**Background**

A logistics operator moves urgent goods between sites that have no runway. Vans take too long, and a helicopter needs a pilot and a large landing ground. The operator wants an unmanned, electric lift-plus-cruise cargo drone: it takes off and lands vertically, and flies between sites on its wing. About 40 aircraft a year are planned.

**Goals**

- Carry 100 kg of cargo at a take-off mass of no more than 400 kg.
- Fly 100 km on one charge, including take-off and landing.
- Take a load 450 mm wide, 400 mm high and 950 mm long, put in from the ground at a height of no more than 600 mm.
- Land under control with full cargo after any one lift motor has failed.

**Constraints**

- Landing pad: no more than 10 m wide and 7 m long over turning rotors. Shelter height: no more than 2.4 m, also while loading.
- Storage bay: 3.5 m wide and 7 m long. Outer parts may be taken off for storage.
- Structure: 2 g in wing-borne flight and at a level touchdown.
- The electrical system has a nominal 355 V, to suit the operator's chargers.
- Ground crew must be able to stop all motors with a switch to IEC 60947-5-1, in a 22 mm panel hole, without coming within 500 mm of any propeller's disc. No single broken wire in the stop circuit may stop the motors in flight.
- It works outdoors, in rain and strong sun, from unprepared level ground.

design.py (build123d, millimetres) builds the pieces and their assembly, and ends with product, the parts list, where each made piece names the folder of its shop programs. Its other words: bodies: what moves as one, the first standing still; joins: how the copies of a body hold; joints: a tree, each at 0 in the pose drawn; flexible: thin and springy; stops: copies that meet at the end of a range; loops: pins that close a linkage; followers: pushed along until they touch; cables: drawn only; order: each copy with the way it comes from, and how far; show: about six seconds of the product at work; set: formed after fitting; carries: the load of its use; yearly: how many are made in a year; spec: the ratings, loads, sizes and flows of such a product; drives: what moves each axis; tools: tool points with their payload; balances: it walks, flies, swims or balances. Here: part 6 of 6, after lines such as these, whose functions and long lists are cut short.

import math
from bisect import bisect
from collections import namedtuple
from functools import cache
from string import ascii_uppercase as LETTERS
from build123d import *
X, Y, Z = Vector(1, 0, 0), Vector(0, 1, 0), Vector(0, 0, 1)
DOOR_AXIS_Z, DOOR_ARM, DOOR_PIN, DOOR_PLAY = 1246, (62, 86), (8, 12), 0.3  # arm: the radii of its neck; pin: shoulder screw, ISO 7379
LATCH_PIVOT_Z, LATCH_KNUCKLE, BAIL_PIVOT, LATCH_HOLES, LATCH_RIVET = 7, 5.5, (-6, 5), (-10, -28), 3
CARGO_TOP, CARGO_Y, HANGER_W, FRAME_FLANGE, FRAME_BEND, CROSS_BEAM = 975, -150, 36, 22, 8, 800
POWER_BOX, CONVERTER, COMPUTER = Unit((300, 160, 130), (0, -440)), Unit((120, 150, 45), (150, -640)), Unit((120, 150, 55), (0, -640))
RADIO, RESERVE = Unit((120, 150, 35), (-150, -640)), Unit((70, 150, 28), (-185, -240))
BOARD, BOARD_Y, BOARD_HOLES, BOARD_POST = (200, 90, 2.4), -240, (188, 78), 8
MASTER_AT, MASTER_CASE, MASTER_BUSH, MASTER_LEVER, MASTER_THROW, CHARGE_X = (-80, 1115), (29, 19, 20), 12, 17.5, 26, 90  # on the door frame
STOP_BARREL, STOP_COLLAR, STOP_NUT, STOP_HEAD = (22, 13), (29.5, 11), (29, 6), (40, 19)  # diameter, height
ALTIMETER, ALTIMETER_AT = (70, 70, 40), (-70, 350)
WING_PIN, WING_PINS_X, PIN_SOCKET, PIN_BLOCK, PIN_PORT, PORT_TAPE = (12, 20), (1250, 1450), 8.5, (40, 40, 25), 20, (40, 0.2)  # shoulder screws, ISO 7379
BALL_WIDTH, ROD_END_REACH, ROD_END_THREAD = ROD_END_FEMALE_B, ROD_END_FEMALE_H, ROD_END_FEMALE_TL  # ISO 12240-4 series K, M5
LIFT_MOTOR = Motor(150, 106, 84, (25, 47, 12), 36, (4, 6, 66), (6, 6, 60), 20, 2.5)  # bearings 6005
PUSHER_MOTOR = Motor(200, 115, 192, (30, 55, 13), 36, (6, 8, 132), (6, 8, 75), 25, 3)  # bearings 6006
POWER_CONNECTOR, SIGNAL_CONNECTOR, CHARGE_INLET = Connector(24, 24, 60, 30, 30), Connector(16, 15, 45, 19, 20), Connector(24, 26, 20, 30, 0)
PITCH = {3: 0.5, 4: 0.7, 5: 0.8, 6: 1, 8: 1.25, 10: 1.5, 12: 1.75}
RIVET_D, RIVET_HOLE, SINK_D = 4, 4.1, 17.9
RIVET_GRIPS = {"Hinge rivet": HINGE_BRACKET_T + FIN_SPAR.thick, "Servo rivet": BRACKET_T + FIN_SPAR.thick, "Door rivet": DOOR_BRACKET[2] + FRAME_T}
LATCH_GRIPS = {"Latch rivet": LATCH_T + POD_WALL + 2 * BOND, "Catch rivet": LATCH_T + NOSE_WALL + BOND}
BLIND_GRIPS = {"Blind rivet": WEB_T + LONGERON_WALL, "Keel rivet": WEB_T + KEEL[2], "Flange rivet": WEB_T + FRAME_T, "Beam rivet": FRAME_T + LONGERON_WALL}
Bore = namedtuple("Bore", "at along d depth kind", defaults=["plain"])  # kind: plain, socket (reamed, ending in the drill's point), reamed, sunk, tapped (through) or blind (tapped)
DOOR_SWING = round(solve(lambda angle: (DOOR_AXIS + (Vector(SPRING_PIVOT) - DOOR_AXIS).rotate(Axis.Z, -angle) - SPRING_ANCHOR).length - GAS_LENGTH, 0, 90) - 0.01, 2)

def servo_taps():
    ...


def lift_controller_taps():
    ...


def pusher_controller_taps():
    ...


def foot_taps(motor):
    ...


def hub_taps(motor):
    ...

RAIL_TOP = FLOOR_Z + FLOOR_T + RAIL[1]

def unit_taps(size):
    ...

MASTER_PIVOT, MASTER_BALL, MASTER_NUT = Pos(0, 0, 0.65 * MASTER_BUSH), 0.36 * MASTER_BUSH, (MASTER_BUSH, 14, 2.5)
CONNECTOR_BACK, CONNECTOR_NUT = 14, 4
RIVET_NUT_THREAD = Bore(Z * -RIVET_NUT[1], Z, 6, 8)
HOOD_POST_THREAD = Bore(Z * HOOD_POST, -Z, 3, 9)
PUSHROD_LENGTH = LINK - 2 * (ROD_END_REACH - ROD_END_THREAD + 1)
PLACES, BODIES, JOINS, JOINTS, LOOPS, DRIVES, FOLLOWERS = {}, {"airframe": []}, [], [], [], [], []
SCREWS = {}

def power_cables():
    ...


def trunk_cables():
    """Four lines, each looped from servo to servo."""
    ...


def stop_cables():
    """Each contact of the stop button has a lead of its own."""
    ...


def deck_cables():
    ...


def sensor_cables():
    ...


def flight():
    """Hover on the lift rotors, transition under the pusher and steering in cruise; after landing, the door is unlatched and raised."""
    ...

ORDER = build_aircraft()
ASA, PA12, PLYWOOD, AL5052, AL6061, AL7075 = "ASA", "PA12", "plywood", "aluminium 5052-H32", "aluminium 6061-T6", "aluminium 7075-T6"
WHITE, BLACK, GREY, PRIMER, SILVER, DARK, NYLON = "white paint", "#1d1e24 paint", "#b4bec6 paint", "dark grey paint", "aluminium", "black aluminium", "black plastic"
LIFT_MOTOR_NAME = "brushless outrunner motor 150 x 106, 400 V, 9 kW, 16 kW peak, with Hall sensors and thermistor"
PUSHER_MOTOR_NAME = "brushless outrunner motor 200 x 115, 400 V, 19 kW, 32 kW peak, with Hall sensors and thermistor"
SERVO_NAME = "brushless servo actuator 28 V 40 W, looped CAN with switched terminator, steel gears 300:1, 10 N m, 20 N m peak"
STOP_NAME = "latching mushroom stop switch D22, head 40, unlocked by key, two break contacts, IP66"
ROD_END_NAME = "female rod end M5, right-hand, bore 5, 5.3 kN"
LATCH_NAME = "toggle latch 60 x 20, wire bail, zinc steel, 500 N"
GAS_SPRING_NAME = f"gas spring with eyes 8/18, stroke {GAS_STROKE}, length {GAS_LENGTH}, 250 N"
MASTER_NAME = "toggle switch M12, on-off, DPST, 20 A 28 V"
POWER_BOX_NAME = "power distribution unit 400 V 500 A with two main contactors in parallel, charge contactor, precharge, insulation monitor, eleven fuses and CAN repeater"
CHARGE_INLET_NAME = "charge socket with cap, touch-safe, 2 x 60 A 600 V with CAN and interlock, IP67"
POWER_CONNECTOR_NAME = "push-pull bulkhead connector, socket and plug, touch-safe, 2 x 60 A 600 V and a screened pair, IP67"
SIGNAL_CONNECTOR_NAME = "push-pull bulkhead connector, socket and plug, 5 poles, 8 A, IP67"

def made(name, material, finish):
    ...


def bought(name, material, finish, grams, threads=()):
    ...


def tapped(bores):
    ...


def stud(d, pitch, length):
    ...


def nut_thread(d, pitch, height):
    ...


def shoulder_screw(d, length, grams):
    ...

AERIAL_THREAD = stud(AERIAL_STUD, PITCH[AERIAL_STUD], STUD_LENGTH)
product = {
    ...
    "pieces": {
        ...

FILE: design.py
        **made("Centre front spar", AL6061, SILVER),
        **made("Centre rear spar", AL6061, SILVER),
        **made("Centre rib", PLYWOOD, PRIMER),
        **made("Centre nose rib", PLYWOOD, PRIMER),
        **made("Joint nose rib", PLYWOOD, PRIMER),
        **made("Centre upper skin", AL5052, WHITE),
        **made("Centre lower skin", AL5052, WHITE),
        **made("Centre nose strap", AL5052, SILVER),
        **made("Centre stringer", AL5052, SILVER),
        **made("Centre nose stringer", AL5052, SILVER),
        **made("Outer stringer", AL5052, SILVER),
        **made("Inboard stringer", AL5052, SILVER),
        **made("Outboard stringer", AL5052, SILVER),
        **made("Inner front boom bracket", AL6061, DARK),
        **made("Inner rear boom bracket", AL6061, DARK),
        **made("Pin block", AL6061, SILVER),
        **made("Wing spigot", "alloy steel 42CrMo4", "zinc steel"),
        **made("Hand hole cover", PA12, WHITE),
        **made("Centre load rib", PLYWOOD, PRIMER),
        **made("Socket rib", PLYWOOD, PRIMER),
        **made("Outer root rib", PLYWOOD, PRIMER),
        **made("Boom rib A", PLYWOOD, PRIMER),
        **made("Boom rib B", PLYWOOD, PRIMER),
        **made("Outer rib A", PLYWOOD, PRIMER),
        **made("Outer rib B", PLYWOOD, PRIMER),
        **made("Outer rib C", PLYWOOD, PRIMER),
        **made("Outer rib D", PLYWOOD, PRIMER),
        **made("Outer rib E", PLYWOOD, PRIMER),
        **made("Outer rib F", PLYWOOD, PRIMER),
        **made("Outer rib G", PLYWOOD, PRIMER),
        **made("Outer rib H", PLYWOOD, PRIMER),
        **made("Outer rib I", PLYWOOD, PRIMER),
        **made("Outer rib J", PLYWOOD, PRIMER),
        **made("Outer rib K", PLYWOOD, PRIMER),
        **made("Outer rib L", PLYWOOD, PRIMER),
        **made("Outer rib M", PLYWOOD, PRIMER),
        **made("Outer rib N", PLYWOOD, PRIMER),
        **made("Outer rib O", PLYWOOD, PRIMER),
        **made("Outer nose rib A", PLYWOOD, PRIMER),
        **made("Outer nose rib B", PLYWOOD, PRIMER),
        **made("Outer nose rib C", PLYWOOD, PRIMER),
        **made("Outer nose rib D", PLYWOOD, PRIMER),
        **made("Outer nose rib E", PLYWOOD, PRIMER),
        **made("Outer nose rib F", PLYWOOD, PRIMER),
        **made("Outer nose rib G", PLYWOOD, PRIMER),
        **made("Outer nose rib H", PLYWOOD, PRIMER),
        **made("Outer nose rib I", PLYWOOD, PRIMER),
        **made("Outer nose rib J", PLYWOOD, PRIMER),
        **made("Outer nose rib K", PLYWOOD, PRIMER),
        **made("Outer nose rib L", PLYWOOD, PRIMER),
        **made("Outer nose rib M", PLYWOOD, PRIMER),
        **made("Outer nose rib N", PLYWOOD, PRIMER),
        **made("Outer nose rib O", PLYWOOD, PRIMER),
        **made("Outer nose rib P", PLYWOOD, PRIMER),
        **made("End rib", PLYWOOD, PRIMER),
        **made("Tip rib", PLYWOOD, PRIMER),
        **made("Left outer upper skin", AL5052, WHITE),
        **made("Left outer lower skin", AL5052, WHITE),
        **made("Left outer nose strap", AL5052, SILVER),
        **made("Left outer front spar", AL6061, SILVER),
        **made("Left front joiner", AL7075, SILVER),
        **made("Left outer front boom bracket", AL6061, DARK),
        **made("Left front tail corner", PA12, WHITE),
        **made("Left outer rear spar", AL6061, SILVER),
        **made("Left spigot block", AL6061, SILVER),
        **made("Left outer rear boom bracket", AL6061, DARK),
        **made("Left rear tail corner", PA12, WHITE),
        **made("Left upper wing tip", ASA, WHITE),
        **made("Left lower wing tip", ASA, WHITE),
        **made("Left fin inner skin", AL5052, WHITE),
        **made("Left fin outer skin", AL5052, WHITE),
        **made("Left fin spar", AL5052, SILVER),
        **made("Left hoop foot", AL6061, SILVER),
        **made("Left spar foot", AL6061, SILVER),
        **made("Right outer upper skin", AL5052, WHITE),
        **made("Right outer lower skin", AL5052, WHITE),
        **made("Right outer nose strap", AL5052, SILVER),
        **made("Right outer front spar", AL6061, SILVER),
        **made("Right front joiner", AL7075, SILVER),
        **made("Right outer front boom bracket", AL6061, DARK),
        **made("Right front tail corner", PA12, WHITE),
        **made("Right outer rear spar", AL6061, SILVER),
        **made("Right spigot block", AL6061, SILVER),
        **made("Right outer rear boom bracket", AL6061, DARK),
        **made("Right rear tail corner", PA12, WHITE),
        **made("Right upper wing tip", ASA, WHITE),
        **made("Right lower wing tip", ASA, WHITE),
        **made("Right fin inner skin", AL5052, WHITE),
        **made("Right fin outer skin", AL5052, WHITE),
        **made("Right fin spar", AL5052, SILVER),
        **made("Right hoop foot", AL6061, SILVER),
        **made("Right spar foot", AL6061, SILVER),
        **made("Tip plate", ASA, WHITE),
        **made("Tail hoop", AL6061, SILVER),
        **made("Fin rib A", PLYWOOD, PRIMER),
        **made("Fin rib B", PLYWOOD, PRIMER),
        **made("Fin rib C", PLYWOOD, PRIMER),
        **made("Rib cleat", PLYWOOD, PRIMER),
        **made("Stabiliser rib", PLYWOOD, PRIMER),
        **made("Stabiliser spar", AL5052, SILVER),
        **made("Stabiliser upper skin", AL5052, WHITE),
        **made("Stabiliser lower skin", AL5052, WHITE),
        **made("Stabiliser nose strap", AL5052, SILVER),
        **made("Fin nose strap", AL5052, SILVER),
        **made("Aileron", AL5052, WHITE),
        **made("Aileron edge strip", AL6061, SILVER),
        **made("Aileron hinge rod", AL6061, SILVER),
        **made("Elevator", AL5052, WHITE),
        **made("Elevator edge strip", AL6061, SILVER),
        **made("Elevator hinge rod", AL6061, SILVER),
        **made("Rudder", AL5052, WHITE),
        **made("Rudder edge strip", AL6061, SILVER),
        **made("Rudder hinge rod", AL6061, SILVER),
        **made("Wing hinge block", ASA, "white plastic"),
        **made("Wing surface rib", PLYWOOD, PRIMER),
        **made("Wing horn", AL5052, SILVER),
        **made("Tail hinge block", ASA, "white plastic"),
        **made("Tail surface rib", PLYWOOD, PRIMER),
        **made("Tail horn", AL5052, SILVER),
        **made("Hinge bracket", AL5052, SILVER),
        **made("Left flaperon servo bracket", AL5052, SILVER),
        **made("Left flaperon servo cover", PA12, WHITE),
        **made("Left aileron servo bracket", AL5052, SILVER),
        **made("Left aileron servo cover", PA12, WHITE),
        **made("Left rudder servo bracket", AL5052, SILVER),
        **made("Left rudder servo cover", PA12, WHITE),
        **made("Right flaperon servo bracket", AL5052, SILVER),
        **made("Right flaperon servo cover", PA12, WHITE),
        **made("Right aileron servo bracket", AL5052, SILVER),
        **made("Right aileron servo cover", PA12, WHITE),
        **made("Right rudder servo bracket", AL5052, SILVER),
        **made("Right rudder servo cover", PA12, WHITE),
        **made("Elevator servo bracket", AL5052, SILVER),
        **made("Elevator servo cover", PA12, WHITE),
        **made("Left inner boom", AL6061, WHITE),
        **made("Right inner boom", AL6061, WHITE),
        **made("Outer boom", AL6061, WHITE),
        **made("Boom collar", AL6061, DARK),
        **made("Crush sleeve", AL6061, SILVER),
        **made("Boom bulkhead", AL6061, SILVER),
        **made("Motor bulkhead", AL6061, SILVER),
        **made("Left fairing half", ASA, WHITE),
        **made("Right fairing half", ASA, WHITE),
        **made("Tail cap", PA12, WHITE),
        **made("Motor wedge", AL6061, DARK),
        **made("Controller saddle", AL5052, DARK),
        **made("Rotor hub plate", AL7075, SILVER),
        **made("Pusher hub plate", AL7075, SILVER),
        "Lift motor carrier": bought(LIFT_MOTOR_NAME, "aluminium", "aluminium", 780, tapped(foot_taps(LIFT_MOTOR))),
        "Lift motor core": bought(LIFT_MOTOR_NAME, "electrical steel", "blackened steel", 1650),
        "Lift motor winding": bought(LIFT_MOTOR_NAME, "copper", "copper", 950),
        "Lift motor bearing": bought(LIFT_MOTOR_NAME, "bearing steel", "chrome", 80),
        "Lift motor bell": bought(LIFT_MOTOR_NAME, "aluminium", "#8c9097 paint", 440, tapped(hub_taps(LIFT_MOTOR))),
        "Lift motor magnets": bought(LIFT_MOTOR_NAME, "steel", "nickel", 750),
        "Lift motor shaft": bought(LIFT_MOTOR_NAME, "stainless steel", "stainless steel", 400),
        "Pusher motor carrier": bought(PUSHER_MOTOR_NAME, "aluminium", "aluminium", 1350, tapped(foot_taps(PUSHER_MOTOR))),
        "Pusher motor core": bought(PUSHER_MOTOR_NAME, "electrical steel", "blackened steel", 2400),
        "Pusher motor winding": bought(PUSHER_MOTOR_NAME, "copper", "copper", 1350),
        "Pusher motor bearing": bought(PUSHER_MOTOR_NAME, "bearing steel", "chrome", 115),
        "Pusher motor bell": bought(PUSHER_MOTOR_NAME, "aluminium", "#8c9097 paint", 690, tapped(hub_taps(PUSHER_MOTOR))),
        "Pusher motor magnets": bought(PUSHER_MOTOR_NAME, "steel", "nickel", 1360),
        "Pusher motor shaft": bought(PUSHER_MOTOR_NAME, "stainless steel", "stainless steel", 560),
        "Anticlockwise rotor": bought("carbon propeller 64 x 22 in, two blades, CCW", "carbon fibre", "#8d95a5 paint", 800),
        "Clockwise rotor": bought("carbon propeller 64 x 22 in, two blades, CW", "carbon fibre", "#8d95a5 paint", 800),
        "Pusher propeller": bought("carbon pusher propeller 56 x 38 in, three blades", "carbon fibre", "#26272b paint", 1900),
        "Lift controller": bought("brushless speed controller 400 V 60 A with CAN, finned, IP66", "aluminium", "aluminium", 1150, tapped(lift_controller_taps())),
        "Pusher controller": bought("brushless speed controller 400 V 120 A with CAN, finned, IP66", "aluminium", "aluminium", 1900, tapped(pusher_controller_taps())),
        "Band clamp": {**bought("worm-drive band clip DIN 3017, 12 wide, 120 to 140", "stainless steel", "blackened steel", 45), "flexible": True},
        "Hinge bush": bought("flanged plain bush 8 x 10 x 10, flange 15, plastic", "filled pa6 with solid lubricant", "dark grey plastic", 0.55),
        "Push-on clip": {**bought("push-on retaining clip for an 8 mm shaft, 15 across", "stainless steel", "stainless steel", 0.3), "flexible": True},
        "Edge trim": {**bought("grommet strip for 3 mm sheet, 300 long", "rubber EPDM", "black rubber", 5.6), "flexible": True},

        "Hatch seal": {**bought("self-adhesive sealing strip 12 x 1.5, 1400 long", "rubber EPDM", "#c4c6c8 rubber", 14), "flexible": True},
        "Roof door seal": {**bought("self-adhesive door seal 12 x 7, 750 long", "rubber EPDM", "black rubber", 38), "flexible": True},
        "Left door seal": {**bought("self-adhesive door seal 12 x 7, 1300 long", "rubber EPDM", "black rubber", 65), "flexible": True},
        "Left seam strip": {**bought("self-adhesive sealing strip 12 x 1.5, 460 long", "rubber EPDM", "white rubber", 5), "flexible": True},
        "Left root fillet": bought("polyurethane sealant, gunned and struck off as a fillet", "rubber", "white rubber", 220),
        "Right door seal": {**bought("self-adhesive door seal 12 x 7, 1300 long", "rubber EPDM", "black rubber", 65), "flexible": True},
        "Right seam strip": {**bought("self-adhesive sealing strip 12 x 1.5, 460 long", "rubber EPDM", "white rubber", 5), "flexible": True},
        "Right root fillet": bought("polyurethane sealant, gunned and struck off as a fillet", "rubber", "white rubber", 220),
        "Thin nut M5": {"bought": "ISO4035 M5"},
        "Skid plug": bought("ribbed end plug for tube 35 x 3", "TPE", "black rubber", 8),
        "Servo case": bought(SERVO_NAME, "aluminium", "black aluminium", 370, tapped(servo_taps())),
        "Servo arm": bought(SERVO_NAME, "aluminium", "black aluminium", 20),
        "Rod end": bought(ROD_END_NAME, "zinc steel", "zinc steel", 12.2, tapped([Bore(Z * -ROD_END_REACH, Z, 5, ROD_END_THREAD)])),
        "Rod end ball": bought(ROD_END_NAME, "bearing steel", "chrome", 3.8),
        "Pushrod": {"bought": f"ROD M5x{PUSHROD_LENGTH}"},
        "Battery pack": bought("lithium-ion battery pack 355 V 14 Ah, 150 A peak, in a metal case with BMS protection, thermistors, fuse and touch-safe socket", "aluminium", "#2f4f7f paint", 22500),
        "Power distribution box": bought(POWER_BOX_NAME, "aluminium", "aluminium", 3200, tapped(unit_taps(POWER_BOX.size))),
        "Converter": bought("isolated DC-DC converter 400 V to 28 V, 600 W, with remote on-off", "aluminium", "aluminium", 900, tapped(unit_taps(CONVERTER.size))),
        "Flight computer": bought("triple-redundant autopilot 28 V 15 W with two supply inlets, four CAN lines, and inertial, satellite and air-data sensors", "aluminium", "#b02a22 paint", 650, tapped(unit_taps(COMPUTER.size))),
        "Data link": bought("data radio with 4G modem, 28 V 20 W", "aluminium", "dark grey paint", 400, tapped(unit_taps(RADIO.size))),
        "Reserve battery": bought("lithium-ion battery 25 V 3 Ah with protection, thermistor and built-in charger for 28 V", "aluminium", "blue plastic", 450, tapped(unit_taps(RESERVE.size))),
        "Altimeter": bought("radar altimeter 24 GHz, 28 V 2 W, CAN", "aluminium", "black plastic", 180, tapped(unit_taps(ALTIMETER))),
        "Power connector": bought(POWER_CONNECTOR_NAME, "aluminium", "nickel", 75, stud(POWER_CONNECTOR.thread, 1, CONNECTOR_BACK)),
        "Power connector nut": bought(POWER_CONNECTOR_NAME, "aluminium", "nickel", 4, nut_thread(POWER_CONNECTOR.thread, 1, CONNECTOR_NUT)),
        "Signal connector": bought(SIGNAL_CONNECTOR_NAME, "aluminium", "nickel", 24, stud(SIGNAL_CONNECTOR.thread, 1, CONNECTOR_BACK)),
        "Signal connector nut": bought(SIGNAL_CONNECTOR_NAME, "aluminium", "nickel", 2, nut_thread(SIGNAL_CONNECTOR.thread, 1, CONNECTOR_NUT)),
        "Stop switch": bought(STOP_NAME, "PA6", "yellow plastic", 14, stud(STOP_BARREL[0], 1.5, STOP_BARREL[1])),
        "Stop button": bought(STOP_NAME, "PA6", "red plastic", 26),
        "Stop switch nut": bought(STOP_NAME, "PA6", "black plastic", 4, nut_thread(STOP_BARREL[0], 1.5, STOP_NUT[1])),
        "Stop contacts": bought(STOP_NAME, "PA6", "black plastic", 28),
        "Latch base": bought(LATCH_NAME, "zinc steel", "blackened steel", 4.6),
        "Latch lever": bought(LATCH_NAME, "zinc steel", "blackened steel", 6.6),
        "Latch bail": bought(LATCH_NAME, "zinc steel", "zinc steel", 3.1),
        "Latch catch": bought("catch plate for toggle latch 60, 20 wide, zinc steel, 600 N", "zinc steel", "blackened steel", 2.5),
        "Gas spring tube": bought(GAS_SPRING_NAME, "steel", "black paint", 182),
        "Gas spring rod": bought(GAS_SPRING_NAME, "steel", "chrome", 134),
        "Master switch": bought(MASTER_NAME, "PA6", "black plastic", 24, stud(MASTER_BUSH, 0.75, -MASTER_BUSH)),
        "Master switch lever": bought(MASTER_NAME, "nickel brass", "nickel", 5),
        "Master switch nut": bought(MASTER_NAME, "nickel brass", "nickel", 1.2, nut_thread(MASTER_BUSH, 0.75, MASTER_NUT[2])),
        "Charge inlet": bought(CHARGE_INLET_NAME, "aluminium", "#e8681a plastic", 40, stud(CHARGE_INLET.thread, 1, CONNECTOR_BACK)),
        "Charge inlet nut": bought(CHARGE_INLET_NAME, "aluminium", "nickel", 4, nut_thread(CHARGE_INLET.thread, 1, CONNECTOR_NUT)),
        "Nose probe": bought("pitot-static probe 200 long, M12 stud", "stainless steel", "stainless steel", 120, AERIAL_THREAD),
        "Wing probe": bought("air-data probe 110 long with CAN sensor, 28 V 1 W", "stainless steel", "blackened steel", 30, stud(8, PITCH[8], 12)),
        "Satellite aerial": bought("GNSS antenna, 72 across, M12 stud", "ASA", "#f0ebe0 plastic", 110, AERIAL_THREAD),
        "Blade aerial": bought("L-band blade antenna, M12 stud", "ASA", "white plastic", 80, AERIAL_THREAD),
        "Left position light": bought("LED position light, red, 28 V 3 W", "PC", "red plastic", 45),
        "Right position light": bought("LED position light, green, 28 V 3 W", "PC", "green plastic", 45),
        "Lock nut M5": {"bought": "ISO7040 M5"},
        "Lock nut M6": {"bought": "ISO7040 M6"},
        "Lock nut M8": {"bought": "ISO7040 M8"},
        "Lock nut M12": {"bought": "ISO7040 M12"},
        "Thin nut M8": {"bought": "ISO4035 M8"},
        "Thin nut M12": {"bought": "ISO4035 M12"},
        "Hinge rivet": {"bought": f"RIVET {RIVET_D}x{RIVET_GRIPS['Hinge rivet']}"},
        "Servo rivet": {"bought": f"RIVET {RIVET_D}x{RIVET_GRIPS['Servo rivet']}"},
        "Door rivet": {"bought": f"RIVET {RIVET_D}x{RIVET_GRIPS['Door rivet']}"},
        "Catch rivet": {"bought": f"RIVET {LATCH_RIVET}x{LATCH_GRIPS['Catch rivet']:g}"},
        "Latch rivet": {"bought": f"RIVET {LATCH_RIVET}x{LATCH_GRIPS['Latch rivet']:g}"},
        **{name: {**bought(f"aluminium blind rivet ISO 15977, {RIVET_D} x {6 if grip <= 3 else 8}", "aluminium", "aluminium", 0.5), "set": True} for name, grip in BLIND_GRIPS.items()},
        "Washer M5": {"bought": "ISO7089 M5"},
        "Large washer M6": bought("large or penny washer ISO7093 M6, 18 x 1.6, zinc steel", "zinc steel", "zinc steel", 2.8),
        "Large washer M8": bought("large or penny washer ISO7093 M8, 24 x 2, zinc steel", "zinc steel", "zinc steel", 6.2),
        "Grommet": {**bought("split grommet, hole 25, bore 21, for 1.5 mm sheet", "rubber EPDM", "black rubber", 1.4), "flexible": True},
        "Spar grommet": {**bought("split grommet, hole 25, bore 21, for 2 mm sheet", "rubber EPDM", "black rubber", 1.5), "flexible": True},
        "Port tape": {**bought("self-adhesive sealing tape, 40 wide, 0.2 thick", "PVC", "white plastic", 0.5), "flexible": True},
        "Standoff": {"bought": f"STANDOFF M3x{BOARD_POST}"},
        "Hood post": bought("hexagon standoff M3 x 50, male and female", "brass", "nickel", 11, stud(3, PITCH[3], 6) + tapped([HOOD_POST_THREAD])),
        "Rivet nut": {**bought("rivet nut M6, flat head, steel, grip 0.5 to 3", "zinc steel", "zinc steel", 4.3, tapped([RIVET_NUT_THREAD])), "set": True},
        "Wing pin": shoulder_screw(*WING_PIN, 40),
        "Door pin": shoulder_screw(*DOOR_PIN, 12),
        **{name: {"bought": f"{standard} M{d}x{length}"} for name, (standard, d, length) in SCREWS.items()}},
    "bodies": BODIES,
    "joins": JOINS,  # glue is epoxy on anodised or primed metal, or methacrylate on ASA; as a paste it fills the wedge at a square-cut rib on a swept spar, which is drawn open
    "joints": JOINTS,
    "loops": LOOPS,
    "followers": FOLLOWERS,
    "stops": [{"joint": "door", "at": DOOR_SWING, "between": ["Gas spring rod-1", "Gas spring tube-1"]}],
    "drives": DRIVES,
    # 355 V rail (398 V full, floating, watched by the box's insulation monitor; the leads' screens bond all cases): four fused packs (20 kWh, 150 A peak each;
    #   16 mm leads, 2 x 16 mm2 and a CAN pair) feed the distribution box, which carries 210 A in hover and 410 A at most. They are charged in place, through the inlet
    #   behind the door (50 A). Eight fused 12 mm leads (2 x 6 mm2 silicone and a CAN pair, 26 A in hover, 51 A peak) reach the 60 A lift controllers, and one of 16 mm
    #   (100 A peak) the pusher's 120 A controller. Each controller has three phase leads and a Hall and thermistor lead to its motor. There are no brakes.
    # Throttle and alarms: two CAN leads join the flight computer to the box's repeater, which gives each controller and each pack a terminated line of its own.
    # 28 V rail: the 600 W converter, fed from ahead of the contactors, supplies the board (15 A) and charges the reserve battery, which stands by behind a diode.
    #   The master switch behind the door turns off both. The flight computer has a fused plug from each channel, and the radio one of its own.
    # Servos (1.5 A peak each) and position lights: four trunks, each fused at 5 A, loop from servo to servo. CAN line A is the left wing and the right half of the tail,
    #   line B the others; each passes through the flight computer and is terminated in its two last servos.
    # The altimeter, the wing probe, the nose probe's hoses, the radio and the three satellite aerials go to the flight computer, and the two blade aerials to the radio.
    # Stop: either main contactor carries all motors. Each has its own fuse, transistor, plugs and stop contact (28 V, 0.5 A), and holds itself in once armed.
    #   The stop button opens both, and so does the computer's DISARM; no single open circuit does.
    # Outer wings, booms and tail unplug at the socket ribs. Ties, and the plugs on units and servos, are left out
    "cables": power_cables() + trunk_cables() + stop_cables() + deck_cables() + sensor_cables(),
    "order": ORDER,
    "show": flight(),
    "balances": True,
    "tools": [{"on": "Floor-1", "at": [0, CARGO_Y, RAIL_TOP], "payload_kg": 100}],
    "carries": [{"on": ["Cargo rail-1", "Cargo rail-2"], "newtons": 1000}],
    # In aluminium the pieces weigh 334 kg and the cables 11 kg: with full cargo 445 kg, and each rotor hovers at 550 N and about 44 N m, between rated and peak
    "spec": {"size": [9000, None, 1900], "grams": 300000, "volts": 355},
}
